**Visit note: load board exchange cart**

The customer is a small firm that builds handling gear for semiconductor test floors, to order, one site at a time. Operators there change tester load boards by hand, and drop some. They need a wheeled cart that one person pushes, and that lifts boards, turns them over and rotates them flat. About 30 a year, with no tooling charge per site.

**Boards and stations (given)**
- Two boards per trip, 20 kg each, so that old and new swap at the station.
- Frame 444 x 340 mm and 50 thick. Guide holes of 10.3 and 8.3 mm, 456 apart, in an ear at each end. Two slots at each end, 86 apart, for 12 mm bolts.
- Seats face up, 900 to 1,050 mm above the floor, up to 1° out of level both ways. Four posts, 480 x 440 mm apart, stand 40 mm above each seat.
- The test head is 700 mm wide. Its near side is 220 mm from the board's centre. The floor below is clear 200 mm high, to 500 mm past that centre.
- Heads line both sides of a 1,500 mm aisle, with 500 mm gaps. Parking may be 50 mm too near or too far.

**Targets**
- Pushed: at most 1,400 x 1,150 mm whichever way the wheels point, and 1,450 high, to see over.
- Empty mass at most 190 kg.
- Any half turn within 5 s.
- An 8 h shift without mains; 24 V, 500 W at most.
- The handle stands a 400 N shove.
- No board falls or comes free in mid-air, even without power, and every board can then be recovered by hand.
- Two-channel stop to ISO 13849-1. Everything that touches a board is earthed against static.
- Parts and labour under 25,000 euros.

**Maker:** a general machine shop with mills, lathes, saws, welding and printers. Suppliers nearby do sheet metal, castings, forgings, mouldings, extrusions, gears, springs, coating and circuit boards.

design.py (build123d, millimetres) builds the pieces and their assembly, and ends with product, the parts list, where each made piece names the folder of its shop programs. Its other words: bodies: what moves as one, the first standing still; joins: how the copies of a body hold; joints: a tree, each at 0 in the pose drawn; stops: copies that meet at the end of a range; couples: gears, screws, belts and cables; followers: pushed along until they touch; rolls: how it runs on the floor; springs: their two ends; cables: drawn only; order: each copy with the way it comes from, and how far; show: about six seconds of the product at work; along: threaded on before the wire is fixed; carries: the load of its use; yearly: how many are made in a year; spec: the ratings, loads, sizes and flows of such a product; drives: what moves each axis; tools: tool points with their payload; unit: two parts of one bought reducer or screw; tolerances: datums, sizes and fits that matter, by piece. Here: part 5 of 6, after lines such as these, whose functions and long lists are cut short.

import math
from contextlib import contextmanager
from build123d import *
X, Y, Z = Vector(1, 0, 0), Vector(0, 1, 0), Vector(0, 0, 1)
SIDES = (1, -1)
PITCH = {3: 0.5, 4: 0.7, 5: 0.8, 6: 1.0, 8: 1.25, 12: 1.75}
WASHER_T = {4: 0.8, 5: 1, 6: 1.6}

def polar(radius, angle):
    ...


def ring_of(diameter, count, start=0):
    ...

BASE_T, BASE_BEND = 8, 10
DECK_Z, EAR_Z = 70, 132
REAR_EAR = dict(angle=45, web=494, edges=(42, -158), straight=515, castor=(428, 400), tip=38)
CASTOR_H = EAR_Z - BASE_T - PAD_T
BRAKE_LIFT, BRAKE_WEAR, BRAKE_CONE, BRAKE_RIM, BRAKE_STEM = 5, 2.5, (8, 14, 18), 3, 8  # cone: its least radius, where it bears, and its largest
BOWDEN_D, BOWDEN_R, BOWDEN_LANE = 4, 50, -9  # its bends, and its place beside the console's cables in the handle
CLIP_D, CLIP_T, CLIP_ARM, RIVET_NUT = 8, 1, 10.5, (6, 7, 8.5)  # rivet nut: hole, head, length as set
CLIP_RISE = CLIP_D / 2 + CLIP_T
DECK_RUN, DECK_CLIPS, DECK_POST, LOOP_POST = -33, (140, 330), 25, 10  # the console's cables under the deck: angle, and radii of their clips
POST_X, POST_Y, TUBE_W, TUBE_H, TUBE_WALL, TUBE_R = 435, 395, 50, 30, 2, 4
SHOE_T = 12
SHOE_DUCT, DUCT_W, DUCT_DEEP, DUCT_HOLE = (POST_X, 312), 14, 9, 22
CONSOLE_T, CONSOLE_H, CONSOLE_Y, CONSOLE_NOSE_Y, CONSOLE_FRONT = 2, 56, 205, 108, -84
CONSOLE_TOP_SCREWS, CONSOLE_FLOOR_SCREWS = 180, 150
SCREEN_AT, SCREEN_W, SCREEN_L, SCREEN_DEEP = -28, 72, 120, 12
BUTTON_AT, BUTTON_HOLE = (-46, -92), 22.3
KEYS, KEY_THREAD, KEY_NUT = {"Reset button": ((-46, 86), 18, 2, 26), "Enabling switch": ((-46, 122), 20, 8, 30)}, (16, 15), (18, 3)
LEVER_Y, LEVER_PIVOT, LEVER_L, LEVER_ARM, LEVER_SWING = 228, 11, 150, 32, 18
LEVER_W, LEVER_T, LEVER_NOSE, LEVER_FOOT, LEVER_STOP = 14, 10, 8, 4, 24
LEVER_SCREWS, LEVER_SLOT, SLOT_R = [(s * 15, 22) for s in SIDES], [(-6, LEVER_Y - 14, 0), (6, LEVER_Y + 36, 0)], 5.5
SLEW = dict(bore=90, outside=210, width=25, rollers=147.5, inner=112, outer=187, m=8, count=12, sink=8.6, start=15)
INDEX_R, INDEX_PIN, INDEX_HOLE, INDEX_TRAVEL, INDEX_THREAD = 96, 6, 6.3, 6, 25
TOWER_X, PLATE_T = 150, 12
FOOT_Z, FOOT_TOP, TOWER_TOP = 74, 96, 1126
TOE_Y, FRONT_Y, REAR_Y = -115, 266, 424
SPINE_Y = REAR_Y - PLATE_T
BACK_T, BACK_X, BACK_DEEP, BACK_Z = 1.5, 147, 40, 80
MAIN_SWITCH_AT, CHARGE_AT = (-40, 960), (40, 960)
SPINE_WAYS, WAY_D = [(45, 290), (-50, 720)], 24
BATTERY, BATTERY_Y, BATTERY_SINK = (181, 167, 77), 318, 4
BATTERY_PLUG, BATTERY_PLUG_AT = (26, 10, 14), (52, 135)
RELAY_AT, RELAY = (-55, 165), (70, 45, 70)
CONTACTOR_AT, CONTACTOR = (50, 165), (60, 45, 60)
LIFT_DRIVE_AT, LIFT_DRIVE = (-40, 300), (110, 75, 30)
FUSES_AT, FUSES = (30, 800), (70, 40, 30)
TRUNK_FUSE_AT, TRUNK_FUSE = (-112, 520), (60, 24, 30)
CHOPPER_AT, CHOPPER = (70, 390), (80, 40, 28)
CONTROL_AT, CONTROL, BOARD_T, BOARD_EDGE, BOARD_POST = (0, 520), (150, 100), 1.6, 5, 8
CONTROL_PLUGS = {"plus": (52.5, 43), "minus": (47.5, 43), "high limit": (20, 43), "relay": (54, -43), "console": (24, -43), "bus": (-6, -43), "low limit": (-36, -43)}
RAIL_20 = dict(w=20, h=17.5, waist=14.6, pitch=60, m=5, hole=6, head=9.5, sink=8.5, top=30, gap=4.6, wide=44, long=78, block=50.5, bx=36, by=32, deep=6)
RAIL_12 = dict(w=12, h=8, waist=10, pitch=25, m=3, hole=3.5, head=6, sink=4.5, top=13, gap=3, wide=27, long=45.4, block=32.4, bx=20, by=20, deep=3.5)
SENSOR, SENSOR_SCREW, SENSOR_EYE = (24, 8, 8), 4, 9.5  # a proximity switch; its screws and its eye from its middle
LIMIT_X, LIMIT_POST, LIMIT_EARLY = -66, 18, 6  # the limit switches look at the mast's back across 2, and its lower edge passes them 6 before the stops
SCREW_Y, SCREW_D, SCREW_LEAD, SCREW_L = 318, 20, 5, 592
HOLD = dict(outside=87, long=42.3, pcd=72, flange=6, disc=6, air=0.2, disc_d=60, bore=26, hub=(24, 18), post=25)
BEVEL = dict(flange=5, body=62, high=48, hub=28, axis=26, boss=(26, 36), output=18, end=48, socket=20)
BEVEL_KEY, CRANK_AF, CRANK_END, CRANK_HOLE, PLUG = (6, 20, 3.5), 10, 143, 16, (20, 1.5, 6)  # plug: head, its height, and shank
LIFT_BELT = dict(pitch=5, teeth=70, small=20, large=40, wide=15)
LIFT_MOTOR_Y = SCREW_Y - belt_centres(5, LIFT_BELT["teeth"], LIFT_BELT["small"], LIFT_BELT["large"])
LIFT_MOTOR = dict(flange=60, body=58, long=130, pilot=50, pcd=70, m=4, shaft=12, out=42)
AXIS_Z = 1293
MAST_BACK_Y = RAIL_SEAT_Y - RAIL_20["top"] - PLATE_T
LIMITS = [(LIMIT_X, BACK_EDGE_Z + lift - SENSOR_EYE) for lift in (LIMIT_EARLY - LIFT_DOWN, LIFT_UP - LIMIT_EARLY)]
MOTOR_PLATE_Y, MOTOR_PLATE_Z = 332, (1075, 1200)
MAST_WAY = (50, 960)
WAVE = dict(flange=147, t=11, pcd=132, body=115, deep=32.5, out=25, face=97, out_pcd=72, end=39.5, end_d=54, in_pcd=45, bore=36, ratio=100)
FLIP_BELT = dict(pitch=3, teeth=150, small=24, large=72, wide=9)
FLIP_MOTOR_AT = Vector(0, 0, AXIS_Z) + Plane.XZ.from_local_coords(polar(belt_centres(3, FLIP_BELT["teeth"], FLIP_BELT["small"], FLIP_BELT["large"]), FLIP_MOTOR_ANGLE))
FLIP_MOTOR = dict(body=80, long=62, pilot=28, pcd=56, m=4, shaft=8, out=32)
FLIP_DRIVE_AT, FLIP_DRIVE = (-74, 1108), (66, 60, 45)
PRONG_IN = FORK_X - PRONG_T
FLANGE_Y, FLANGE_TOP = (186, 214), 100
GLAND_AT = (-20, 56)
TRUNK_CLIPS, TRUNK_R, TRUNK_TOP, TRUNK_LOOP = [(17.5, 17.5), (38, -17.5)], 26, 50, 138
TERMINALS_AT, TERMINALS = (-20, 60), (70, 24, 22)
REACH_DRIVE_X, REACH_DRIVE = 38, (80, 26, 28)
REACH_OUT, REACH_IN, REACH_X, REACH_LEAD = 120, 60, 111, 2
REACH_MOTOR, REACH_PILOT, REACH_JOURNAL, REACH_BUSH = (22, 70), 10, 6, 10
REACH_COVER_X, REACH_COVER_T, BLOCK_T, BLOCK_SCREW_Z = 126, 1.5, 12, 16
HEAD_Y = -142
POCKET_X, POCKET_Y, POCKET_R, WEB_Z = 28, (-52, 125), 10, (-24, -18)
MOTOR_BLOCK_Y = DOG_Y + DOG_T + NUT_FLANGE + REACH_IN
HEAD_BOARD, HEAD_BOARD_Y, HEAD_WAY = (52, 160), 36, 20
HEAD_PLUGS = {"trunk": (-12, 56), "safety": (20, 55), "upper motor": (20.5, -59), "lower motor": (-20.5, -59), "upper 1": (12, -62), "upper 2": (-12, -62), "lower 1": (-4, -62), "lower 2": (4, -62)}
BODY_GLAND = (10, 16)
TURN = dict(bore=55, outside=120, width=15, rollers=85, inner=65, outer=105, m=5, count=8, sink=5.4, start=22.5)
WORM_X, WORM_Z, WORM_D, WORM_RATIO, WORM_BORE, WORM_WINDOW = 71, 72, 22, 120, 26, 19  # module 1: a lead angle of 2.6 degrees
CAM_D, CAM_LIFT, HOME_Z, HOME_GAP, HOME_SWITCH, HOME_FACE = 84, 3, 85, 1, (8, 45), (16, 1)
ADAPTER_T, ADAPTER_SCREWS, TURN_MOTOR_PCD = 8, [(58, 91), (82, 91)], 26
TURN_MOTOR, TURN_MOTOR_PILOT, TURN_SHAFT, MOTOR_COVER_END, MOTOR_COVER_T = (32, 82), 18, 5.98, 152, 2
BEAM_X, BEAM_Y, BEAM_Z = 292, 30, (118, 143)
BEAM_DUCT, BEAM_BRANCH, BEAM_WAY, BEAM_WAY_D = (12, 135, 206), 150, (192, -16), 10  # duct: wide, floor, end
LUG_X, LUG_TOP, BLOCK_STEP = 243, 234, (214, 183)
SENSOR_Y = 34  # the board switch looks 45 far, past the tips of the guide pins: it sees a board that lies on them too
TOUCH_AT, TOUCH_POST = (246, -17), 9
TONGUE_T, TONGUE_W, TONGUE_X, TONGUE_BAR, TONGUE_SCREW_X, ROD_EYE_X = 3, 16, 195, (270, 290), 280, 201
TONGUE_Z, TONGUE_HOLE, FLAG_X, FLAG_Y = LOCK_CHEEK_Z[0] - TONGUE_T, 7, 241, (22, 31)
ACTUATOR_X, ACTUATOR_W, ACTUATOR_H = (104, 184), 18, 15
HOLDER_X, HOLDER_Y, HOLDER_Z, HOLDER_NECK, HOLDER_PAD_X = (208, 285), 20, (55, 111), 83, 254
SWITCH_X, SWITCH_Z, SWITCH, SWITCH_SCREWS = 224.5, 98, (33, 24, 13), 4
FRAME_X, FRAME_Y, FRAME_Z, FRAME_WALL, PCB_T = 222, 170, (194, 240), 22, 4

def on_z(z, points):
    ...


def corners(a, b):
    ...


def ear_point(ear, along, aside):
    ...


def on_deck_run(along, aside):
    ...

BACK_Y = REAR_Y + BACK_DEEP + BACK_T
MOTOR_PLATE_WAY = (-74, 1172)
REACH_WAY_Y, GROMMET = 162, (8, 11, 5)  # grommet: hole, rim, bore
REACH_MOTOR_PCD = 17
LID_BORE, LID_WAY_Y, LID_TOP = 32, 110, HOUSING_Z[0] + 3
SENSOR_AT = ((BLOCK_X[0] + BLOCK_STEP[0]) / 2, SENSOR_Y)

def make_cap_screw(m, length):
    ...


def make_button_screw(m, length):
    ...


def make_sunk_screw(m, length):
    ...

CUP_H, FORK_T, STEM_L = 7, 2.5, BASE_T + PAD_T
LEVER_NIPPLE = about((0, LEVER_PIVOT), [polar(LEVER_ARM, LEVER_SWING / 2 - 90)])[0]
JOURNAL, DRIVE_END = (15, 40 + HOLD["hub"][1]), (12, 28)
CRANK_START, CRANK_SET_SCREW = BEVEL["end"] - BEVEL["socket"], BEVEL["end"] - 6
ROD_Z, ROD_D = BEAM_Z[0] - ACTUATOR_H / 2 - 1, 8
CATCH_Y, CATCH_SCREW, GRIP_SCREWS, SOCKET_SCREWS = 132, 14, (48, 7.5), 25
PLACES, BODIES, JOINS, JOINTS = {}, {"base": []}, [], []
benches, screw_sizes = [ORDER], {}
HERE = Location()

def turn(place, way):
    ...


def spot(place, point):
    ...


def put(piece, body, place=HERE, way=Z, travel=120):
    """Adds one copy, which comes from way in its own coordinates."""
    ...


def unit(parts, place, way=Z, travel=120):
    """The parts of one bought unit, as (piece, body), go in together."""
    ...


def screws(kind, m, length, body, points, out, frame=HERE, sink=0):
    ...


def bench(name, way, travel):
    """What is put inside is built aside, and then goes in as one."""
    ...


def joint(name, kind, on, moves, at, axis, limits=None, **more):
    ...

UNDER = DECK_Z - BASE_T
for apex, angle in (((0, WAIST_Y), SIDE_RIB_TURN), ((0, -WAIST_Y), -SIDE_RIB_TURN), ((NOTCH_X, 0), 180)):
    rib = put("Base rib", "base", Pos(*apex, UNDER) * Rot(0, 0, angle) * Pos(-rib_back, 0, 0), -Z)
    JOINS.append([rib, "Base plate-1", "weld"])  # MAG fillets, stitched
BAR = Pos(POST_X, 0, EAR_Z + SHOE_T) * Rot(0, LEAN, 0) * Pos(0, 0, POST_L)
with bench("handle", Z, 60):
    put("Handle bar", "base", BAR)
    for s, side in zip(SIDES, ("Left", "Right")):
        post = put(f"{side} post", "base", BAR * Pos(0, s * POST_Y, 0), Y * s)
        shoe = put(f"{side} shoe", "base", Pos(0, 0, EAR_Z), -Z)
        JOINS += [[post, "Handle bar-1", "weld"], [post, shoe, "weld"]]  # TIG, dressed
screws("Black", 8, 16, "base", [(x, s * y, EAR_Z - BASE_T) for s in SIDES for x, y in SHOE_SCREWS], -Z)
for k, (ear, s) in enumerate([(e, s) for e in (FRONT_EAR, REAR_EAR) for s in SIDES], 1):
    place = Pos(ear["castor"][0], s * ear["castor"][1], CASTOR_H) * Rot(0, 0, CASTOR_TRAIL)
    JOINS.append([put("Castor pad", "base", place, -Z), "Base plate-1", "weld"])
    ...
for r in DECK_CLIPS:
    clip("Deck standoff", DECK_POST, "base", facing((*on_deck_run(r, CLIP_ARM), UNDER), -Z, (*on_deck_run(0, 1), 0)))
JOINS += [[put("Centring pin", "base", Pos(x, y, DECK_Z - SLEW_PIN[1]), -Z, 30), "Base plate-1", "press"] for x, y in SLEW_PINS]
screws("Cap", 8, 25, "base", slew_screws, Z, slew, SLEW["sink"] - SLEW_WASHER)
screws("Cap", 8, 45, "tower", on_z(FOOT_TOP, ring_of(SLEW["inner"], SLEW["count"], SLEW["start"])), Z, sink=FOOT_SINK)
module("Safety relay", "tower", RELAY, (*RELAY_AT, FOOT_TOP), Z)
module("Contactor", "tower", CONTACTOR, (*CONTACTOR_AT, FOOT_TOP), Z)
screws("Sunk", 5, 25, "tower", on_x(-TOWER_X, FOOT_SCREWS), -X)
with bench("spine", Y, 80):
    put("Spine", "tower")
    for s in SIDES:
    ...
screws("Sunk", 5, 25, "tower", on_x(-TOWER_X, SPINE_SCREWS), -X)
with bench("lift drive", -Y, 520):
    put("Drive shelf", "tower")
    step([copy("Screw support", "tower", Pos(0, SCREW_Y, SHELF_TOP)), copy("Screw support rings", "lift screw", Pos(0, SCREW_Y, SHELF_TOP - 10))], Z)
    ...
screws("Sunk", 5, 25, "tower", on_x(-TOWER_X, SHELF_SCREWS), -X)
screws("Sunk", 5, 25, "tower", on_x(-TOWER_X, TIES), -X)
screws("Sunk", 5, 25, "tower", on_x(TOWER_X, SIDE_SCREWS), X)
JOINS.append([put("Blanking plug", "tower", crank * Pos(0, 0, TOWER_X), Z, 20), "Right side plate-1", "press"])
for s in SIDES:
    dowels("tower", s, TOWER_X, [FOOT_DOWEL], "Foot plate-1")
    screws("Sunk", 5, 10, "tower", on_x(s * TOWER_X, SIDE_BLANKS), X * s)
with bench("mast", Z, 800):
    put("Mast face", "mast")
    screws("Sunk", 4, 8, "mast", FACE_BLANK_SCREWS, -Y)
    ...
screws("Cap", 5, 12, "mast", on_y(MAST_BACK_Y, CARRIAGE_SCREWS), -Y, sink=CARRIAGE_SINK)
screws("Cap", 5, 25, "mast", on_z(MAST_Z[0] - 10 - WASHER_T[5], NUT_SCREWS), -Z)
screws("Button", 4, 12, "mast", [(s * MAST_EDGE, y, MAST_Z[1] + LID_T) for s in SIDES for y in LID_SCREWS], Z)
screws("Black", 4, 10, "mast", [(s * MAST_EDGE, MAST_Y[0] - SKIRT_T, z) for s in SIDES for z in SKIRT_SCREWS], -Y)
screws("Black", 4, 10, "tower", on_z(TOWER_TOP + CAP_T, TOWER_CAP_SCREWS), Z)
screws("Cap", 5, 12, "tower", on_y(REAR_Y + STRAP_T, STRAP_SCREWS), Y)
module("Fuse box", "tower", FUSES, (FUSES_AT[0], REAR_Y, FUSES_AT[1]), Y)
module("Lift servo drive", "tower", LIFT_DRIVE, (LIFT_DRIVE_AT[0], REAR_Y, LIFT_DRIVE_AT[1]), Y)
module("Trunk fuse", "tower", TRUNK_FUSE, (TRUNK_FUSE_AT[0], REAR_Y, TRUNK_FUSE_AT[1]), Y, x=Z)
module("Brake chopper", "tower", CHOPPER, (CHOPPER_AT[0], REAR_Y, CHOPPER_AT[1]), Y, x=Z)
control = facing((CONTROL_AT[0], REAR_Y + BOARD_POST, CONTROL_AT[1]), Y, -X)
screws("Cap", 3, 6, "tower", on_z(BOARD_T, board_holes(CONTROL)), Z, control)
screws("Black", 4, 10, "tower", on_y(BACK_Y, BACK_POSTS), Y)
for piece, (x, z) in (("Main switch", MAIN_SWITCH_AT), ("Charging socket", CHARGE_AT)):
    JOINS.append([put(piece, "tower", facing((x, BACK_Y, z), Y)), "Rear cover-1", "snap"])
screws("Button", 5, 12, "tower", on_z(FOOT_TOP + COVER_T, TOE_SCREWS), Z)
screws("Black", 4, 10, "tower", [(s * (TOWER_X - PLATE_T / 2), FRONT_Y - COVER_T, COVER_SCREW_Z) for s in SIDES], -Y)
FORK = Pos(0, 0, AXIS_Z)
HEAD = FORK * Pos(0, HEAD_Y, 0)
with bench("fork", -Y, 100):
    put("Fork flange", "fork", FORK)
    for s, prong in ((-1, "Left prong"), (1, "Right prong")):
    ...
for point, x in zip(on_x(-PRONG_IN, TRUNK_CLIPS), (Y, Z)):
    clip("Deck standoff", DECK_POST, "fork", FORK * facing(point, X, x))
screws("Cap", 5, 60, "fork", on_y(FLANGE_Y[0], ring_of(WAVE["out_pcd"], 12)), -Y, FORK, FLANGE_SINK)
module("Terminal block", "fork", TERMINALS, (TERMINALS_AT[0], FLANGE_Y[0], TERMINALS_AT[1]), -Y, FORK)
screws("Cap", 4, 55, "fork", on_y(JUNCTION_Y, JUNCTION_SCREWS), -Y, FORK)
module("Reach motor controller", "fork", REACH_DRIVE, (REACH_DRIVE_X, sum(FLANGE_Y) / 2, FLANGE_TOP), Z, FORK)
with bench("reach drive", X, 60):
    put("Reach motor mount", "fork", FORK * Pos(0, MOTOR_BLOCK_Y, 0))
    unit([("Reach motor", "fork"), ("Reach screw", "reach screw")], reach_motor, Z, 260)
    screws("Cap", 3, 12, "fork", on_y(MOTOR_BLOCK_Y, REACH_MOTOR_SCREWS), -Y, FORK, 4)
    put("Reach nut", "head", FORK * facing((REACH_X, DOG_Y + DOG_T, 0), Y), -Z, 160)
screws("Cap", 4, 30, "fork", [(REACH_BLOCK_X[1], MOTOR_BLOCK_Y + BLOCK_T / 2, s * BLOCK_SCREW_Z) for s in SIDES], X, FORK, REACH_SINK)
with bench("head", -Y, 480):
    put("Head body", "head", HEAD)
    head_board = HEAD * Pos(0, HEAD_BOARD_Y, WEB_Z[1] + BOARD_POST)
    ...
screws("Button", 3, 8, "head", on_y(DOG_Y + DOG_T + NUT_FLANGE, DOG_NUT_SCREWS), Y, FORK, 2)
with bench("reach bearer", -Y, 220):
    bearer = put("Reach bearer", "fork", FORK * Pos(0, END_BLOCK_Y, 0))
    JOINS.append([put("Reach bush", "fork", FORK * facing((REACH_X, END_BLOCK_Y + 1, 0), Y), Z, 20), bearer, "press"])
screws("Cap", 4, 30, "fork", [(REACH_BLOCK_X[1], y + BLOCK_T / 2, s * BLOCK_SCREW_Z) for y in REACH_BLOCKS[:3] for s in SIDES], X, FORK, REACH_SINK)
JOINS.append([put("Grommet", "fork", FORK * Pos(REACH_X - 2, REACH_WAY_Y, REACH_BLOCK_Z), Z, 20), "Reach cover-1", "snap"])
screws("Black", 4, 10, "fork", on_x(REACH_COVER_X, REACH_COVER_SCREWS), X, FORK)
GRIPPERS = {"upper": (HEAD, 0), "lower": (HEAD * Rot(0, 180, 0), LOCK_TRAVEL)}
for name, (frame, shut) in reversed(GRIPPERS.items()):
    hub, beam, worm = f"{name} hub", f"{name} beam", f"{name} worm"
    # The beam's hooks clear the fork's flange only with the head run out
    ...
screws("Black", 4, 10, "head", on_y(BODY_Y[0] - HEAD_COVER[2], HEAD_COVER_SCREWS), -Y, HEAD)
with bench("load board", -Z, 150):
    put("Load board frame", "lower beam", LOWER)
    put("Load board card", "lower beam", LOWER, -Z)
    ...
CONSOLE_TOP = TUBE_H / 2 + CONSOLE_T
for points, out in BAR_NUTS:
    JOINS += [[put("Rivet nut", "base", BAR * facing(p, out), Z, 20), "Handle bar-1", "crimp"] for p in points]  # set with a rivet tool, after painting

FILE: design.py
with bench("console", turn(BAR, Z), 120):
    put("Console shell", "base", BAR)
    JOINS.append([put("Touchscreen", "base", BAR * Pos(SCREEN_AT, 0, CONSOLE_TOP)), "Console shell-1", "snap"])
    button = BAR * Pos(*BUTTON_AT, CONSOLE_TOP)
    unit([("Stop button collar", "base"), ("Stop button head", "base")], button)
    put("Stop button contacts", "base", button, -Z)
    for piece, (at, *_) in KEYS.items():
        put(piece, "base", BAR * Pos(*at, CONSOLE_TOP))
        put("Button nut", "base", BAR * Pos(*at, CONSOLE_TOP - CONSOLE_T - KEY_NUT[1]), -Z)
screws("Black", 4, 10, "base", [(0, s * CONSOLE_TOP_SCREWS, CONSOLE_TOP) for s in SIDES], Z, BAR)
lever = BAR * Pos(0, LEVER_Y, TUBE_H / 2)
unit([("Lever bracket", "base"), ("Brake lever", "brake lever")], lever)
screws("Black", 4, 12, "base", on_z(LEVER_FOOT, LEVER_SCREWS), Z, lever)
FLOOR_TOP = TUBE_H / 2 - CONSOLE_H + CONSOLE_T
with bench("console floor", turn(BAR, -Z), 100):
    put("Console floor", "base", BAR)
    for s in SIDES:
        put("Console spacer", "base", BAR * Pos(0, s * CONSOLE_FLOOR_SCREWS, FLOOR_TOP))
screws("Button", 4, 35, "base", [(0, s * CONSOLE_FLOOR_SCREWS, FLOOR_TOP - CONSOLE_T) for s in SIDES], -Z, BAR)



CABLES = []
RED, BLUE, GREEN, GREY_LEAD, BLACK_LEAD, ORANGE = (f"{colour} rubber" for colour in ("#b82820", "#2848a0", "#4a9a30", "grey", "black", "#e8701a"))


def cable(d, finish, *runs, bend=None):
    """Each run is a body, a frame and corners in that frame; the corners are rounded to bend, or to 3.2 diameters."""
    route = [(body, Vector(spot(frame, p))) for body, frame, *points in runs for p in points]
    ways = [(b - a).normalized() for (_, a), (_, b) in zip(route, route[1:])]
    through = [(*route[0], ways[0])]
    for (body, p), a, b in zip(route[1:], ways, ways[1:]):
        back = (bend or 3.2 * d) * math.tan(math.radians(a.get_angle(b) / 2))
        through += [(body, p - a * back, a), (body, p + b * back, b)]
    through.append((*route[-1], ways[-1]))
    through = [t for t, before in zip(through, [None] + through) if not before or (t[1] - before[1]).dot(t[2]) > 2]
    CABLES.append({"d": d, "finish": finish, "through": [[body, [round(v, 1) for v in p], [round(v, 3) for v in way]] for body, p, way in through]})


def control_plug(name, d):
    """The end of a lead at one of the control board's terminals, and a corner clear of the board."""
    x, y = CONTROL_PLUGS[name]
    return [spot(control, (x, y + math.copysign(out, y), BOARD_T + d / 2)) for out in (0, 40)]


def head_plug(name, rise, dx=0, dy=0):
    x, y = HEAD_PLUGS[name]
    return [(x + dx, HEAD_BOARD_Y + y + dy, z) for z in (WEB_Z[1] + BOARD_POST + BOARD_T, rise)]


TOWER = ("tower", HERE)
INNER_LANE, OUTER_LANE, DECK_LANE = 104, 114, UNDER - DECK_POST - CLIP_RISE
LANES, SWITCH_BACK = (REAR_Y + 8, REAR_Y + 15, REAR_Y + 23, REAR_Y + 31), BACK_Y - 17
(switch_x, switch_z), (charge_x, charge_z) = MAIN_SWITCH_AT, CHARGE_AT
DRIVE_RIGHT, DRIVE_TOP, DRIVE_BOTTOM = LIFT_DRIVE_AT[0] + LIFT_DRIVE[0] / 2, LIFT_DRIVE_AT[1] + LIFT_DRIVE[1] / 2, LIFT_DRIVE_AT[1] - LIFT_DRIVE[1] / 2
CONTACTOR_RIGHT, RELAY_LEFT, RELAY_FRONT = CONTACTOR_AT[0] + CONTACTOR[0] / 2, RELAY_AT[0] - RELAY[0] / 2, RELAY_AT[1] - RELAY[1] / 2

# Supply: twin leads from the battery's plug to the contactor and to the fuse box
(plug_x, plug_z), PLUG_Y, (fuse_x, fuse_z) = BATTERY_PLUG_AT, BATTERY_Y + BATTERY[1] / 2 + BATTERY_PLUG[1], FUSES_AT
cable(7, BLACK_LEAD, (*TOWER, (plug_x + 6, PLUG_Y, plug_z), (plug_x + 6, LANES[3], plug_z), (INNER_LANE, LANES[3], plug_z), (INNER_LANE, 155, plug_z), (CONTACTOR_RIGHT, 155, plug_z)))
cable(6, BLACK_LEAD, (*TOWER, (plug_x - 6, PLUG_Y, plug_z), (plug_x - 6, LANES[0], plug_z), (plug_x - 6, LANES[0], 175), (INNER_LANE, LANES[0], 260), (INNER_LANE, LANES[0], fuse_z), (fuse_x + FUSES[0] / 2, LANES[0], fuse_z)))
cable(3, RED, (*TOWER, (fuse_x - 20, SWITCH_BACK - 5, fuse_z + FUSES[1] / 2), (fuse_x - 20, SWITCH_BACK, 880), (switch_x, SWITCH_BACK, 880), (switch_x, SWITCH_BACK, switch_z - 9.5)))
cable(5, BLACK_LEAD, (*TOWER, (charge_x, SWITCH_BACK - 5, fuse_z + FUSES[1] / 2), (charge_x, SWITCH_BACK, charge_z - 7.5)))
cable(3, RED, (*TOWER, (switch_x - 9.5, SWITCH_BACK, switch_z), (-90, SWITCH_BACK, switch_z), (-90, LANES[1], 640), (control_plug("plus", 3)[0][0], LANES[1], 640), *control_plug("plus", 3)[::-1]))
cable(3, BLUE, (*TOWER, (fuse_x - 20, LANES[1], fuse_z - FUSES[1] / 2), (fuse_x - 20, LANES[1], 650), (control_plug("minus", 3)[0][0], LANES[1], 650), *control_plug("minus", 3)[::-1]))
cable(6, BLACK_LEAD, (*TOWER, (CONTACTOR_RIGHT, 175, 128), (OUTER_LANE, 175, 128), (OUTER_LANE, LANES[2], 128), (OUTER_LANE, LANES[2], 190), (-20, LANES[1], 210), (-20, LANES[1], DRIVE_BOTTOM)))

# Stop circuit, console and hand brake
cable(4, GREY_LEAD, (*TOWER, (RELAY_AT[0] + RELAY[0] / 2, RELAY_AT[1], 135), (CONTACTOR_AT[0] - CONTACTOR[0] / 2, RELAY_AT[1], 135)))
cable(4, GREY_LEAD, (*TOWER, (RELAY_LEFT, RELAY_AT[1], 135), (-108, RELAY_AT[1], 135), (-108, LANES[1], 135), (-112, LANES[1], 400), (control_plug("relay", 4)[0][0], LANES[1], 400), *control_plug("relay", 4)[::-1]))


def down_the_post(aside):
    """From the bar's middle line through the right post, its shoe and the ear, to the underside of the deck."""
    x, y, duct = POST_X + aside, -POST_Y, 2 - SHOE_DUCT[1]
    web = [ear_point(REAR_EAR, REAR_EAR["web"] + along, -100 - aside) for along in (14, -30)]
    return [("base", BAR, (aside, y, 0)), ("base", HERE, (x - 1.8, y, EAR_Z + 4.5), (x, duct, EAR_Z + 4.5), (x, duct, 100), (web[0][0], -web[0][1], 52), (web[1][0], -web[1][1], 52))]


cable(4, GREY_LEAD, ("base", BAR, (BUTTON_AT[0], BUTTON_AT[1] + 19, -4), (BUTTON_AT[0], -45, 2), (-2.5, -45, 2)), *down_the_post(-2.5),
      ("base", HERE, *on_z(DECK_LANE, [on_deck_run(r, -2) for r in (DECK_CLIPS[1] + 30, 0)]), (*on_deck_run(0, -2), 50)), (*TOWER, (-4, 0, FOOT_TOP), (-4, 0, 125), (RELAY_AT[0], 90, 125), (RELAY_AT[0], RELAY_FRONT, 125)))
for (x, y), _, _, deep in KEYS.values():  # their cores join the stop button's cable
    cable(3, GREY_LEAD, ("base", BAR, (x, y, CONSOLE_TOP - deep), (x, y, CONSOLE_TOP - deep - 12), (x, BUTTON_AT[1] + 19, CONSOLE_TOP - deep - 12)))
cable(4, BLACK_LEAD, ("base", BAR, (2.5, 0.2 - SCREEN_L / 2, 8), (2.5, -100, 8), (2.5, -140, 0)), *down_the_post(2.5),
      ("base", HERE, *on_z(DECK_LANE, [on_deck_run(r, 2) for r in (DECK_CLIPS[1] + 30, 0)]), (*on_deck_run(0, 2), 50)), (*TOWER, (4, 0, FOOT_TOP), (4, 0, 116), (-20, 50, 116), (-115, 110, 126), (-115, LANES[2], 126), (-112, LANES[2], 390), (control_plug("console", 4)[0][0], LANES[2], 390), *control_plug("console", 4)[::-1]))
# One wire runs from pad to pad, through both sheaths: the lever spreads their ends by 10, which the pads share. Each sheath hugs the outside of its mitre, and goes down its post into the castor's stem
(nipple_y, nipple_z), (castor_x, castor_y), OUTER_Y = LEVER_NIPPLE, REAR_EAR["castor"], POST_Y + TUBE_H / 2 - TUBE_WALL - 2.5
for s, brake, start in ((1, "left brake", [("brake lever", lever, (0, nipple_y + LEVER_NOSE / 2, nipple_z)), ("base", lever, (0, LEVER_STOP + 16, nipple_z))]),
                        (-1, "right brake", [("brake lever", lever, (0, nipple_y - LEVER_NOSE / 2, nipple_z)), ("base", BAR, *[(x, y, TUBE_H / 2 + nipple_z) for x, y in ((0, CONSOLE_Y), (BOWDEN_LANE, CONSOLE_NOSE_Y + 60), (BOWDEN_LANE, -CONSOLE_Y))])])):
    cable(BOWDEN_D, BLACK_LEAD, *start, ("base", BAR, (BOWDEN_LANE, s * OUTER_Y, 6)), ("base", HERE, (castor_x, s * castor_y, EAR_Z + SHOE_T + 8)), (brake, HERE, (castor_x, s * castor_y, CASTOR_H - BRAKE_LIFT)), bend=BOWDEN_R)
# The ESD bond across the swivel, from a screw of the slewing ring to one of the hub
(ring_x, ring_y), (hub_x, hub_y) = [polar(SLEW[circle] / 2, 90 + SLEW["start"]) for circle in ("outer", "inner")]
cable(2, GREEN, ("base", HERE, (ring_x, ring_y, UNDER - SLEW["width"] - 0.6), (ring_x, ring_y, 28), (-3, 12, 28)), (*TOWER, (-3, 12, 106), (hub_x, hub_y, 106), (hub_x, hub_y, FOOT_TOP - 1)))

# Lift
for d, z, end in ((6, 286, 280), (4, 295, 320)):
    cable(d, ORANGE if d == 6 else GREY_LEAD, (*TOWER, (LIFT_MOTOR["body"] / 2, LIFT_MOTOR_Y, z), (49, LIFT_MOTOR_Y, z), (SPINE_WAYS[0][0], LANES[1], z), (DRIVE_RIGHT, LANES[1], z)))
cable(4, GREY_LEAD, (*TOWER, *control_plug("bus", 4), (-40, LANES[1], 380), (-40, LANES[1], DRIVE_TOP)))
(_, low_z), (_, high_z), LIMIT_Y = *LIMITS, SPINE_Y - LIMIT_POST - SENSOR[2] / 2
cable(3, BLACK_LEAD, (*TOWER, (LIMIT_X, LIMIT_Y, low_z - SENSOR[0] / 2), (LIMIT_X, LIMIT_Y, 325), (38, SPINE_Y - 12, 325), (38, SPINE_Y - 12, 293), (38, LANES[0], 293), (38, LANES[0], 400), *control_plug("low limit", 3)[::-1]))
cable(3, BLACK_LEAD, (*TOWER, (LIMIT_X, LIMIT_Y, high_z - SENSOR[0] / 2), (LIMIT_X, LIMIT_Y, 775), (-43, SPINE_Y - 10, 750), (-43, SPINE_Y - 10, 725), (-43, LANES[0], 725), (-43, LANES[0], 660), *control_plug("high limit", 3)[::-1]))
hold_x, hold_y = polar(HOLD["outside"] / 2, 45)
cable(3, BLACK_LEAD, (*TOWER, (hold_x, SCREW_Y + hold_y, 290), (53, SCREW_Y + hold_y + 22, 290), (53, LANES[3], 290), (DRIVE_RIGHT + 15, LANES[3] - 6, 305), (DRIVE_RIGHT, LANES[3] - 6, 305)))
cable(5, BLACK_LEAD, (*TOWER, (CHOPPER_AT[0] - CHOPPER[1] / 2, LANES[1], 365), (5, LANES[1], 365), (5, LANES[1], DRIVE_TOP)))
# From the safety relay: torque off and the brakes' supply to the lift drive, and the safety cores to the trunk's terminals
trunk_x, trunk_z = TRUNK_FUSE_AT
cable(4, GREY_LEAD, (*TOWER, (RELAY_LEFT, RELAY_AT[1] + 12, 150), (-104, RELAY_AT[1] + 12, 150), (-104, LANES[2], 150), (-80, LANES[2], 200), (-80, LANES[2], DRIVE_BOTTOM)))
cable(5, GREY_LEAD, (*TOWER, (RELAY_LEFT, RELAY_AT[1] - 12, 144), (-130, RELAY_AT[1] - 12, 144), (-130, LANES[0], 144), (-132, LANES[0], 440), (trunk_x - 8, LANES[1], 470), (trunk_x - 8, LANES[1], trunk_z - TRUNK_FUSE[0] / 2)))

# The trunk: a hanging loop to the mast, through the flip axis, and a loop to the head.
# In the flip axis it is loose cores in a braid, which bear half a turn each way
(way_x, way_z), LOOP_Z = SPINE_WAYS[1], 500
LOOP_Y, MAST_LOOP_Y = SPINE_Y - LOOP_POST - CLIP_RISE, MAST_BACK_Y + PLATE_T + LOOP_POST + CLIP_RISE
FLIP_DRIVE_Y, BEHIND_PLATE = MOTOR_PLATE_Y - 26, MOTOR_PLATE_Y + PLATE_T + 15
cable(8, ORANGE, (*TOWER, (-80, LANES[2], DRIVE_TOP), (-80, LANES[3], 370), (trunk_x + 4, LANES[3], 430), (trunk_x + 4, LANES[2], 465), (trunk_x + 4, LANES[2], trunk_z - TRUNK_FUSE[0] / 2)))
cable(8, ORANGE, (*TOWER, (trunk_x + 4, LANES[2], trunk_z + TRUNK_FUSE[0] / 2), (trunk_x + 4, LANES[3], 595), (way_x - 2, LANES[3], 660), (way_x - 2, LANES[3], way_z + 2), (way_x - 2, LOOP_Y, way_z + 2), (way_x - 2, LOOP_Y, LOOP_Z), (MAST_WAY[0], MAST_LOOP_Y, LOOP_Z)),
      ("mast", HERE, (MAST_WAY[0], MAST_LOOP_Y, MAST_WAY[1]), (MAST_WAY[0], 345, MAST_WAY[1]), (FLIP_DRIVE_AT[0], 345, 1000), (FLIP_DRIVE_AT[0], FLIP_DRIVE_Y, 1045), (FLIP_DRIVE_AT[0], FLIP_DRIVE_Y, FLIP_DRIVE_AT[1] - FLIP_DRIVE[1] / 2)))
(plate_x, plate_z), flip_drive_top = MOTOR_PLATE_WAY, FLIP_DRIVE_AT[1] + FLIP_DRIVE[1] / 2
cable(6, ORANGE, ("mast", HERE, (plate_x + 5, FLIP_DRIVE_Y, flip_drive_top), (plate_x + 5, FLIP_DRIVE_Y, plate_z - 2), (plate_x + 5, BEHIND_PLATE, plate_z - 2), (-20, BEHIND_PLATE, FLIP_MOTOR_AT.Z), (FLIP_MOTOR_AT.X - FLIP_MOTOR["body"] / 2, BEHIND_PLATE, FLIP_MOTOR_AT.Z)))
cable(8, ORANGE, ("mast", HERE, (plate_x - 4, FLIP_DRIVE_Y, flip_drive_top), (plate_x - 4, FLIP_DRIVE_Y, plate_z), (plate_x - 4, BEHIND_PLATE + 2, plate_z), (plate_x - 4, BEHIND_PLATE + 2, AXIS_Z), (0, BEHIND_PLATE + 2, AXIS_Z)),
      ("fork", FORK, (0, FLANGE_Y[0] - 12, 0), (0, FLANGE_Y[0] - 12, TERMINALS_AT[1] - TERMINALS[1] / 2)))
(gland_x, gland_z), (head_x, head_z), (trunk_plug_x, trunk_plug_y) = GLAND_AT, BODY_GLAND, HEAD_PLUGS["trunk"]
clip_x, clip_y, clip_z = DECK_POST + CLIP_RISE - PRONG_IN, TRUNK_CLIPS[0][0] - CLIP_ARM, TRUNK_CLIPS[1][1] - CLIP_ARM
cable(8, ORANGE, ("fork", FORK, (gland_x, FLANGE_Y[0] - TERMINALS[2], gland_z), (gland_x, 106, gland_z), (clip_x, 68, TRUNK_TOP), (clip_x, clip_y, TRUNK_TOP), (clip_x, clip_y, clip_z), (clip_x, TRUNK_LOOP, clip_z)),
      ("head", HEAD, (head_x, TRUNK_LOOP - HEAD_Y, head_z), (head_x, POCKET_Y[1] - 7, head_z), (trunk_plug_x, HEAD_BOARD_Y + trunk_plug_y, WEB_Z[1] + BOARD_POST + BOARD_T + 4)), bend=TRUNK_R)

# Reach
top, front = FLANGE_TOP + REACH_DRIVE[2] / 2, sum(FLANGE_Y) / 2 - REACH_DRIVE[1] / 2
cable(4, GREY_LEAD, ("fork", FORK, (TERMINALS_AT[0] + TERMINALS[0] / 2, front - 15, TERMINALS_AT[1]), (REACH_DRIVE_X, front - 15, TERMINALS_AT[1]), (REACH_DRIVE_X, front - 15, top), (REACH_DRIVE_X, front, top)))
cable(4, BLACK_LEAD, ("fork", FORK, (70, front, top), (70, REACH_WAY_Y, top), (REACH_X - 2, REACH_WAY_Y, top), (REACH_X - 2, REACH_WAY_Y, 0), (REACH_X - 2, MOTOR_BLOCK_Y + BLOCK_T + REACH_MOTOR[1], 0)))

cable(4, GREY_LEAD, ("head", HEAD, *head_plug("trunk", 8, dx=5, dy=-4), *head_plug("safety", 8)[::-1]))  # the safety cores run on from the trunk's sheath to a plug of their own

# Grippers: the leads of the lower one go down through the head board, and those of the upper one lie in loops
for name, (frame, _) in GRIPPERS.items():
    beam, up = f"{name} beam", name == "upper"
    for d, aside, runs in ((4, 2.5, [(0, LID_WAY_Y + 2.5, 72), (20, MOTOR_COVER_END - 16, WORM_Z + 18), (WORM_X - 6, MOTOR_COVER_END - 16, WORM_Z + 18), (WORM_X, MOTOR_COVER_END - 19, WORM_Z + TURN_MOTOR[0] / 2 - 0.5)]),
                           (3, -2.5, [(0, LID_WAY_Y - 2.5, HOME_Z), (0, CAM_D / 2 + HOME_GAP + HOME_SWITCH[1], HOME_Z)])):
        way = math.copysign(7.5, aside)
        start = head_plug(f"{name} motor", 24 + aside, dy=-2 * aside) + ([(24, 60, 24 + aside), (0, LID_WAY_Y + aside, 32)] if up else [(0, way, 24 + aside), (0, way, -36 + aside), (0, LID_WAY_Y + aside, -34 + aside)])
        cable(d, BLACK_LEAD, ("head", HEAD, *start), ("head", frame, *runs))
    for k, s in zip((1, 2), SIDES):
        end, side = frame * Rot(0, 0, 90 - 90 * s), s if up else -s
        (way_x, way_y), duct, touch = BEAM_WAY, BEAM_DUCT[1] + 3, BEAM_Z[1] + TOUCH_POST + SENSOR[2] / 2
        ends = [  # where a lead rises in the pivot and lies in the duct, and its way on from there
            ((4.8, -3.2, duct), [(beam, end, (BEAM_BRANCH, -3.5, duct), (way_x - 1, way_y - 2, duct), (way_x - 1, way_y - 2, SWITCH_Z), (SWITCH_X - SWITCH[0] / 2, -HOLDER_Y - 5, SWITCH_Z))]),
            ((4.8, 0, duct), [(beam, end, (BEAM_BRANCH + 2, 0, duct), (way_x + 1, way_y + 2, duct), (way_x + 1, way_y + 2, ROD_Z - 3), (ACTUATOR_X[1] - 10, -ACTUATOR_W / 2, ROD_Z - 3))]),
            ((4.8, 3.2, duct), [(beam, end, (200, 3.5, duct), (200, 3.5, 152)), (f"{name} guide {k}", end, (186, 3.5, 168), (192, 0, BLOCK_STEP[1] + 4), (SENSOR_AT[0], 4, BLOCK_STEP[1] + 4), (SENSOR_AT[0], SENSOR_Y - SENSOR[0] / 2, BLOCK_STEP[1] + 4))]),
            ((1.6, 0, duct + 3.2), [(beam, end, (190, -1, duct + 3.2), (215, TOUCH_AT[1], touch), (TOUCH_AT[0] - SENSOR[0] / 2, TOUCH_AT[1], touch))]),
        ]
        for n, ((x, y, z), runs) in enumerate(ends):
            rise, loop = 8 + 2 * n, side * (8 + 3.2 * n)
            start = head_plug(f"{name} {k}", rise, dy=5 - 3.2 * n)
            start += [(loop, 70, rise), (loop, 70, 36), (side * x, s * y, 36)] if up else [(side * x, s * y, rise), (side * x, s * y, -40)]
            cable(3, BLACK_LEAD, ("head", HEAD, *start), (beam, end, (x, y, z), (30, y, z)), *runs)


ALU, SHEET_ALU, STEEL = "aluminium 6061-T6", "aluminium 5052-H32", "mild steel S235"
BLACK, GREY, PALE, DARK = "#1c1c1c paint", "#8f959b paint", "#a9a9a3 aluminium", "#202022 aluminium"


def made(material, finish, *names, **more):
    return {n: {"folder": n.lower().replace(" ", "_"), "material": material, "finish": finish, **more} for n in names}


def bought(name, material, finish, grams, threads=(), **more):
    return {"bought": name, "material": material, "finish": finish, "grams": grams, **({"threads": list(threads)} if threads else {}), **more}


def thread(m, point, way, length, male=False, pitch=None):
    return {"male": male, "d": m, "pitch": pitch or PITCH[m], "from": list(point), "to": list(Vector(point) + Vector(way) * length)}


def tapped(m, points, way, length):
    return [thread(m, p, way, length) for p in points]


def standoff(length, grams, m=4):
    return bought(STANDOFF.format(m, length), "zinc steel", "zinc steel", grams, [thread(m, (0, 0, 0), -Z, 2 * m, True), thread(m, (0, 0, length), -Z, min(length - 1.5, 10))])


def carriage_threads(rail):
    return tapped(rail["m"], on_z(rail["top"], corners(rail["bx"], rail["by"])), -Z, rail["deep"])


def inner_threads(ring):
    return tapped(ring["m"], on_z(ring["width"], ring_of(ring["inner"], ring["count"], ring["start"])), -Z, ring["width"])


def pulley_thread(belt, bore, hub):
    return [thread(4, (bore / 2 + 6, 0, belt["wide"] / 2 + 2.5 + hub / 2), -X, 7)]


SCREW_KINDS = {"Cap": ("ISO4762", make_cap_screw), "Load board": ("ISO4762", make_cap_screw), "Button": ("ISO7380", make_button_screw), "Black": ("ISO7380", make_button_screw), "Sunk": ("ISO10642", make_sunk_screw)}
BRAKED, CASTOR = "swivel castor 100 x 32, conductive, M12 x 12 stem, with brake, 100 kg", "swivel castor 100 x 32, conductive, hollow M12 x 12 stem, 100 kg, with spring-applied dead man's brake 120 N, released by 5 of a Bowden cable"
SLEW_NAME, TURN_NAME = "bolted crossed roller bearing 90 x 210 x 25, static 76.8 kN", "bolted crossed roller bearing 55 x 120 x 15, static 29.5 kN"
LIFT_GUIDE, FORK_GUIDE, LOCK_GUIDE = "profile rail and carriage 20, standard, 710 long, 17.8 kN", "profile rail and carriage 20, standard, 444 long, 17.8 kN", "profile rail and carriage miniature 12, long, 120 long, 3.72 kN"
BALL_SCREW, SUPPORT = "ball screw and nut 20 x 5, thread 510 long, 15.2 kN", "flanged support unit for a ball screw, bore 15, paired angular contact bearings"
LIFT_SERVO, FLIP_SERVO = "servo motor 24 V 200 W, 0.64 N m, 3000 rpm, with 1.3 N m brake and multi-turn encoder", "flat servo motor 24 V 170 W, 0.55 N m, 3000 rpm, with 1 N m brake, multi-turn encoder and a hexagon socket in its shaft"
REDUCER, WORM_SET = "hollow shaft strain wave reducer with output bearing, size 32, ratio 100, 137 N m", "worm reducer set, module 1, 120 to 1, centres 71, self-locking: bored worm and plain wheel"
TURN_GEAR_MOTOR, REACH_UNIT = "planetary gear motor 32 mm, 24 V 25 W, 1200 rpm, 0.2 N m, multi-turn absolute encoder without battery, SSI", "lead screw gear motor 22 mm, 24 V 15 W, 600 rpm, 0.2 N m, encoder, Tr8 x 2 with nut"
ACTUATOR, PLUNGER = "miniature linear actuator 24 V 3 W, 80 N, 6 mm/s, stroke 10, self-locking, with end switches and a hand override", "index plunger M12x1.5, pin 6, travel 6, long thread"
LEVER, BUTTON = "palm lever for a Bowden cable, pull 10 and 5 to spare, with bracket", "emergency stop button for a 22 mm hole, flat 30 mm head, yellow collar, 24 V, 2 NC"
BALL_NAME, STANDOFF = "spherical plain bearing GE 25, 25 x 42 x 20, PTFE lined, 51 kN", "hexagon standoff M{} x {}, male and female"
SCREW_BRAKE = "spring-applied brake 4 N m, 24 V 20 W, with flange, bore 15 with keyway"
GEARBOX = "flanged bevel gearbox 1 to 1, 12 N m, 1500 rpm, hollow shaft 20 with keyway, output with a hexagon socket of 10"
LOAD = "tester load board 444 x 340 on its stiffener frame"
STEM = [thread(12, (0, 0, 0), Z, STEM_L, True)]
KEY_BARREL = [thread(KEY_THREAD[0], (0, 0, 0), -Z, KEY_THREAD[1], True, 1)]

PIECES = {
    **made(STEEL, BLACK, "Base plate", "Castor pad", "Base rib", "Handle bar", "Left post", "Right post", "Left shoe", "Right shoe"),
    **made(SHEET_ALU, BLACK, "Console shell", "Front cover", "Rear cover", "Mast skirt", "Tower cap", "Reach cover", "Head cover"),
    **made(SHEET_ALU, GREY, "Console floor", "Mast lid", "Mast hood"),
    **made(ALU, GREY, "Left side plate", "Right side plate", "Foot plate", "Left mast cheek", "Right mast cheek", "Mast face", "Fork flange", "Left prong", "Right prong"),
    **made(ALU, PALE, "Spine", "Tie rod", "Drive shelf", "Mast back", "Mast floor", "Motor plate", "Flip hub", "Align hub", "Beam", "Hub cap", "Lock cheek", "Lock plate", "Contact block", "Feeler hook"),
    **made(ALU, DARK, "Head body", "Head cheek", "Gear lid", "Rotary housing", "Motor adapter", "Feeler holder", "Reach dog", "Reach cap", "Reach bearer", "Reach motor mount"),
    **made("steel C45", "blackened steel", "Swivel hub", "Align pivot", "Wheel hub", "Worm shaft", "Level plunger"),
    **made(STEEL, "blackened steel", "Motor clamp"),
    **made("galvanised steel DX51D", "zinc steel", "Battery strap"),
    **made("stainless steel 304", "stainless steel", "Lock tongue", "Feeler tip", "Align spring", "Feeler spring"),
    **made("stainless steel 420", "stainless steel", "Feeler rod"),
    **made("brass C360", "brass", "Lock bolt", "Guide pin", "Slim guide pin"),
    **made("acetal (POM)", "black plastic", "Rail stop", "Cable sleeve"),
    **made("PA12", "#1c1c1c plastic", "Junction box", "Motor cover", "Belt guard"),
    **made("FR4", "green plastic", "Control board", "Head board"),
    **made("steel C45", "blackened steel", "Crank shaft"),
    "Braked castor head": bought(BRAKED, "zinc steel", "zinc steel", 150, STEM),
    "Braked castor fork": bought(BRAKED, "zinc steel", "zinc steel", 400),
    "Braked castor wheel": bought(BRAKED, "rubber", "#85888c rubber", 230),
    "Castor head": bought(CASTOR, "zinc steel", "zinc steel", 150, STEM),
    "Castor fork": bought(CASTOR, "zinc steel", "zinc steel", 290),
    "Castor wheel": bought(CASTOR, "rubber", "#85888c rubber", 230),
    "Swivel stop": bought("rubber stop 36 x 38 on a steel core, stud M8 x 8", "rubber", "black rubber", 75, [thread(8, (0, 0, 0), -Z, BASE_T, True)]),
    "Brake pad": bought(CASTOR, "zinc steel", "zinc steel", 60),
    "Lever bracket": bought(LEVER, "aluminium", "black paint", 45),
    "Brake lever": bought(LEVER, "aluminium", "black paint", 55),
    "Console spacer": bought("spacer sleeve 4.3 x 10 x 24", "aluminium", "aluminium", 4),
    "Touchscreen": bought("touchscreen panel 4.3 inch, 24 V 3 W, CAN", "glass and ABS", "black plastic", 160),
    "Stop button collar": bought(BUTTON, "pa6", "yellow plastic", 14, [thread(22, (0, 0, 0), -Z, 13, True, 1.5)]),
    "Stop button head": bought(BUTTON, "pa6", "red plastic", 9),
    "Stop button contacts": bought(BUTTON, "pa6", "grey plastic", 32, [thread(22, (0, 0, -CONSOLE_T), -Z, 11.5, False, 1.5)]),
    "Enabling switch": bought("three-position enabling switch for a 16 mm hole, 24 V, 2 channels, off when let go or pressed through", "pa6 with a rubber boot", "black rubber", 9, KEY_BARREL),
    "Reset button": bought("flush push button for a 16 mm hole, 24 V, 1 NO, momentary", "stainless steel", "stainless steel", 14, KEY_BARREL),
    "Button nut": bought("thin nut M16 x 1", "brass", "brass", 2, [thread(KEY_THREAD[0], (0, 0, 0), Z, KEY_NUT[1], False, 1)]),
    "Slewing outer ring": bought(SLEW_NAME, "bearing steel", "ground steel", 3041),
    "Slewing inner ring": bought(SLEW_NAME, "bearing steel", "ground steel", 1859, inner_threads(SLEW)),
    "Index plunger": bought(PLUNGER, "stainless steel", "stainless steel", 26, [thread(12, (0, 0, 0), -Z, INDEX_THREAD, True, 1.5)]),
    "Index pin": bought(PLUNGER, "steel pin with a pa6 knob", "black plastic", 16),
    "Battery": bought("LiFePO4 battery 25.6 V 15 Ah with protection board, thermistor, 25 A fuse and keyed plug", "ABS", "dark grey plastic", 3000),
    "Fuse box": bought("blade fuse box 32 V with return bar, fuses 5 A and 7.5 A", "PA6", "black plastic", 70),
    "Trunk fuse": bought("terminal block, 18 poles, with a blade fuse 32 V 15 A", "PA6", "grey plastic", 45),
    "Brake chopper": bought("brake chopper with resistor, 100 W, clamps a 24 V rail at 32 V", "aluminium", "aluminium", 160),
    "Safety relay": bought("configurable two-channel safety relay 24 V 3 W, 20 PNP inputs, 4 safe outputs", "PA6", "yellow plastic", 240),
    "Contactor": bought("contactor 24 V 3 W, 32 A, two poles, positively guided", "PA6", "grey plastic", 320),
    "Lift servo drive": bought("servo drive 24 V, 10 A, 30 A peak, CAN, safe torque off, 2 A brake output on its own supply", "aluminium", "aluminium", 340),
    "Flip servo drive": bought("compact servo drive 24 V, 10 A, 25 A peak, CAN, safe torque off, brake output on its own supply", "aluminium", "white paint", 230),
    "Reach motor controller": bought("motor controller 24 V 2 A, CAN, encoder input", "aluminium", "#c4c4bc paint", 90),
    "Terminal block": bought("terminal block, 18 poles, 24 V 16 A, with blade fuses 3 A and 5 A", "PA6", "grey plastic", 45),
    "Main switch": bought("round rocker switch 20 mm, 24 V 10 A, snap-in", "PA6", "black plastic", 9),
    "Charging socket": bought("charging socket 16 mm, 29 V 5 A, snap-in", "PA6", "black plastic", 8),
    "Board standoff": bought("hexagon standoff M3 x 8, male and female", "brass", "brass", 2, [thread(3, (0, 0, 0), -Z, 6, True), thread(3, (0, 0, BOARD_POST), -Z, 6.5)]),
    "Cover standoff": standoff(BACK_DEEP, 13),
    "Deck standoff": standoff(DECK_POST, 8),
    "Loop standoff": standoff(LOOP_POST, 4),
    "Brake standoff": standoff(HOLD["post"], 8),
    "Limit standoff": standoff(LIMIT_POST, 4, 3),
    "Touch standoff": standoff(TOUCH_POST, 2, 3),
    "Cable clip": bought("nylon P-clip 8 mm, 10 wide, M4", "PA6", "black plastic", 0.6),
    "Rivet nut": bought("blind rivet nut M4, reduced head, sheet 0.5-3", "zinc steel", "zinc steel", 1.1, [thread(4, (0, 0, -TUBE_WALL), -Z, RIVET_NUT[2] - TUBE_WALL)]),
    "Proximity switch": bought("inductive proximity switch 24 x 8 x 8, 24 V, PNP, 3 mm on all metals", "PBT", "black plastic", 5),
    "Board switch": bought("photoelectric switch 24 x 8 x 8, 24 V, PNP, background suppression at 45 mm, on while it sees nothing", "PBT", "black plastic", 5),
    "Safety switch": bought("inductive safety switch 33 x 24 x 13, 24 V, 2 tested channels in and out, range 4 mm", "PBT", "#d8cc20 plastic", 20),
    "Home switch": bought("inductive proximity switch M8 x 1 x 45, 24 V, PNP, 2 mm, flush", "stainless steel", "stainless steel", 12, [thread(8, (0, 0, 0), Z, HOME_SWITCH[1], True, 1)]),
    "Home switch nut": bought("thin nut M8 x 1", "stainless steel", "stainless steel", 3, [thread(8, (0, 0, 0), Z, 4, False, 1)]),
    "Cable gland": bought("cable gland M16 x 1.5 for 9 mm", "PA6", "black plastic", 7, [thread(16, (0, 0, 0), -Z, 8, True, 1.5)]),
    "Grommet": bought("rubber grommet for an 8 mm hole in 1.5 mm sheet", "rubber", "black rubber", 0.4),
    "Gland nut": bought("lock nut M16 x 1.5", "brass", "brass", 4, [thread(16, (0, 0, 0), Z, 3, False, 1.5)]),
    "Lift rail": bought(LIFT_GUIDE, "bearing steel", "ground steel", 1570),
    "Lift carriage": bought(LIFT_GUIDE, "bearing steel", "ground steel", 300, carriage_threads(RAIL_20)),
    "Fork rail": bought(FORK_GUIDE, "bearing steel", "#55575a steel", 980),
    "Head carriage": bought(FORK_GUIDE, "bearing steel", "ground steel", 300, carriage_threads(RAIL_20)),
    "Rail cap": bought("cap for a rail's M5 counterbore", "PA6", "#1f9a6c plastic", 0.2),
    "Lock rail": bought(LOCK_GUIDE, "bearing steel", "ground steel", 78),
    "Lock carriage": bought(LOCK_GUIDE, "bearing steel", "ground steel", 54, carriage_threads(RAIL_12)),
    "Ball screw": bought(BALL_SCREW, "bearing steel", "bright steel", 1460, [thread(15, (0, 0, -JOURNAL[1]), Z, 12, True, 1)]),
    "Ball nut": bought(BALL_SCREW, "bearing steel", "grey steel", 338),
    "Screw support": bought(SUPPORT, "steel", "blackened steel", 330),
    "Screw support rings": bought(SUPPORT, "bearing steel", "ground steel", 60),
    "Screw brake": bought(SCREW_BRAKE, "steel", "zinc steel", 1083),
    "Screw brake disc": bought(SCREW_BRAKE, "steel hub with a lined disc", "grey steel", 80),
    "Parallel key": bought("parallel key DIN 6885 A 5 x 5 x 14", "steel", "bright steel", 2.5),
    "Bevel gearbox": bought(GEARBOX, "aluminium, with steel gears and bearings", "aluminium", 560),
    "Bevel gearbox hub": bought(GEARBOX, "steel", "bright steel", 104),
    "Bevel gearbox output": bought(GEARBOX, "steel", "bright steel", 53, [thread(4, (0, BEVEL["output"] / 2, CRANK_SET_SCREW), -Y, (BEVEL["output"] - CRANK_AF) / 2)]),
    "Gearbox key": bought("parallel key DIN 6885 A 6 x 6 x 20", "steel", "bright steel", 5.3),
    "Blanking plug": bought("ribbed blanking plug for a 16 mm hole", "LDPE", "grey plastic", 0.8),
    "Screw lock nut": bought("bearing lock nut M15 x 1", "steel", "blackened steel", 14, [thread(15, (0, 0, 0), Z, 8, False, 1)]),
    "Lift motor": bought(LIFT_SERVO, "aluminium", "black paint", 1360),
    "Lift motor shaft": bought(LIFT_SERVO, "steel", "bright steel", 140),
    "Lift motor pulley": bought("timing pulley HTD 5M, 20 teeth, 15 mm belt, bore 12 with flat", "aluminium", "aluminium", 40, pulley_thread(LIFT_BELT, 12, 8)),
    "Lift screw pulley": bought("timing pulley HTD 5M, 40 teeth, 15 mm belt, bore 12 with flat", "aluminium", "aluminium", 165, pulley_thread(LIFT_BELT, 12, 8)),
    "Lift belt": bought("timing belt round-tooth 5 mm, 15 wide, endless, 350 long, 70 teeth", "rubber", "black rubber", 20),
    "Flip reducer": bought(REDUCER, "alloy steel", "grey steel", 3060),
    "Flip reducer output": bought(REDUCER, "bearing steel", "bright steel", 900, tapped(5, on_z(WAVE["out"], ring_of(WAVE["out_pcd"], 12)), -Z, 8)),
    "Flip reducer input": bought(REDUCER, "alloy steel", "bright steel", 400, tapped(4, on_z(-WAVE["end"], ring_of(WAVE["in_pcd"], 6)), Z, 5)),
    "Flip motor": bought(FLIP_SERVO, "aluminium", "black paint", 1100, tapped(4, on_z(0, ring_of(FLIP_MOTOR["pcd"], 3)), Z, 9)),
    "Flip motor shaft": bought(FLIP_SERVO, "steel", "bright steel", 31),
    "Flip motor pulley": bought("timing pulley HTD 3M, 24 teeth, 9 mm belt, bore 8 with flat", "aluminium", "aluminium", 18, pulley_thread(FLIP_BELT, 8, 6)),
    "Flip input pulley": bought("timing pulley HTD 3M, 72 teeth, 9 mm belt, bore 36, six screw holes", "aluminium", "aluminium", 100),
    "Flip belt": bought("timing belt round-tooth 3 mm, 9 wide, endless, 450 long, 150 teeth", "rubber", "black rubber", 10),
    "Reach motor": bought(REACH_UNIT, "steel", "grey steel", 150, tapped(3, on_z(0, ring_of(REACH_MOTOR_PCD, 2)), Z, 5)),
    "Reach screw": bought(REACH_UNIT, "stainless steel", "bright steel", 80),
    "Reach nut": bought(REACH_UNIT, "brass", "brass", 13),
    "Reach bush": bought("sintered bronze bush 6 x 10 x 10", "sintered bronze", "bronze", 3.4),
    "Align bearing outer ring": bought(BALL_NAME, "bearing steel", "ground steel", 60),
    "Align bearing inner ring": bought(BALL_NAME, "bearing steel", "ground steel", 55),
    "Level spring": bought("die spring ISO 10243 16 x 25, medium load, 49.4 N/mm", "spring steel", "blue paint", 11),
    "Large washer M3": bought("large washer 3.2 x 9 x 0.8", "stainless steel", "stainless steel", 0.35),
    "Circlip": bought("shaft circlip DIN 471 25 x 1.2, groove 23.9 x 1.3", "spring steel", "blackened spring steel", 1.8),

    "Align key": bought("grooved pin 6 x 16", "stainless steel", "stainless steel", 3.5),
    "Turn outer ring": bought(TURN_NAME, "bearing steel", "ground steel", 620),
    "Turn inner ring": bought(TURN_NAME, "bearing steel", "ground steel", 380, inner_threads(TURN)),
    "Worm wheel": bought(WORM_SET, "bronze rim on an aluminium hub", "bronze", 560),
    "Worm": bought(WORM_SET, "hardened steel", "ground steel", 70),
    "Worm pin": bought("grooved pin 3 x 16", "stainless steel", "stainless steel", 0.9),
    "Worm spacer": bought("spacer sleeve 10.2 x 14 x 28", "steel", "bright steel", 16),
    "Shaft seal": bought("rotary shaft seal 28 x 40 x 7, type A, nbr", "rubber", "black rubber", 9.9),
    "Worm bearing outer ring": {"bought": "BEARING 6000"},
    "Worm bearing inner ring": {"bought": "BEARING 6000"},
    "Worm washer": bought("large washer 5.3 x 15 x 1.2", "stainless steel", "stainless steel", 1.5),
    "Turn motor": bought(TURN_GEAR_MOTOR, "steel", "grey steel", 330, tapped(3, on_z(0, ring_of(TURN_MOTOR_PCD, 4, 45)), Z, 5)),
    "Turn motor shaft": bought(TURN_GEAR_MOTOR, "steel", "bright steel", 8),
    "Lock actuator": bought(ACTUATOR, "PA6-GF30", "#6f7377 plastic", 30),
    "Lock actuator rod": bought(ACTUATOR, "stainless steel", "stainless steel", 12, [thread(3, (ROD_EYE_X, 0, TONGUE_Z), -Z, 6)]),
    "Hook pin": bought("grooved pin 5 x 30, grooved on one half", "stainless steel", "stainless steel", 4.6),
    "Feeler bush": bought("PTFE-lined plain bush 6 x 8 x 8, dry", "bronze with a PTFE lining", "bronze", 1.4),
    "Feeler sleeve": bought("flanged spacer sleeve 6.2 x 9 x 11, flange 12 x 1", "stainless steel", "stainless steel", 3.3),
    "E-clip": {"bought": "DIN6799 5"},
    "Centring pin": bought("grooved pin 5 x 16", "stainless steel", "stainless steel", 2.5),
    "Dowel pin": {"bought": "ISO2338 8x24", "finish": "stainless steel"},
    "Safety washer M8": bought("ribbed safety washer 8.4 x 13 x 1.2", "spring steel", "blackened steel", 0.7),
    "Set screw M4x6": {"bought": "ISO4026 M4x6"},
    "Set screw M4x16": {"bought": "ISO4026 M4x16"},
    **{f"Washer M{m}": {"bought": f"ISO7089 M{m}"} for m in WASHER_T},
    "Load board frame": bought(LOAD, "aluminium", "#262a38 aluminium", 6200, [
        t for s in SIDES for t in (*tapped(4, [(s * FRAME_X, y, FRAME_Z[0] + 2 + CATCH_SCREW) for y in (-CATCH_Y, CATCH_Y)], X * -s, 12), thread(3, (s * SOCKET_SCREWS, 0, FRAME_Z[0]), Z, 8),
                                   *tapped(3, [(x, s * FRAME_Y, FRAME_Z[0] + 1 + GRIP_SCREWS[1]) for x in (-GRIP_SCREWS[0], GRIP_SCREWS[0])], Y * -s, 8))], prop=True),
    "Load board card": bought(LOAD, "FR4", "#2f6b5c plastic", 1400, prop=True),
    "Load board socket": bought(LOAD, "PEEK", "black plastic", 50, prop=True),
    "Load board catch": bought(LOAD, "aluminium", PALE, 70, prop=True),
    "Load board handle": bought(LOAD, "aluminium", "#77766e aluminium", 20, prop=True),
    **{piece: {"bought": f"{SCREW_KINDS[kind][0]} M{m}x{length}", "finish": "blackened steel" if kind == "Black" else "stainless steel", **({"prop": True} if kind == "Load board" else {})} for piece, (kind, m, length) in screw_sizes.items()},
}

joint("brake lever", "hinge", "base", "brake lever", spot(lever, (0, 0, LEVER_PIVOT)), turn(BAR, -X), (0, LEVER_SWING), holds_by=["Castor head-1", "Brake pad-1"])
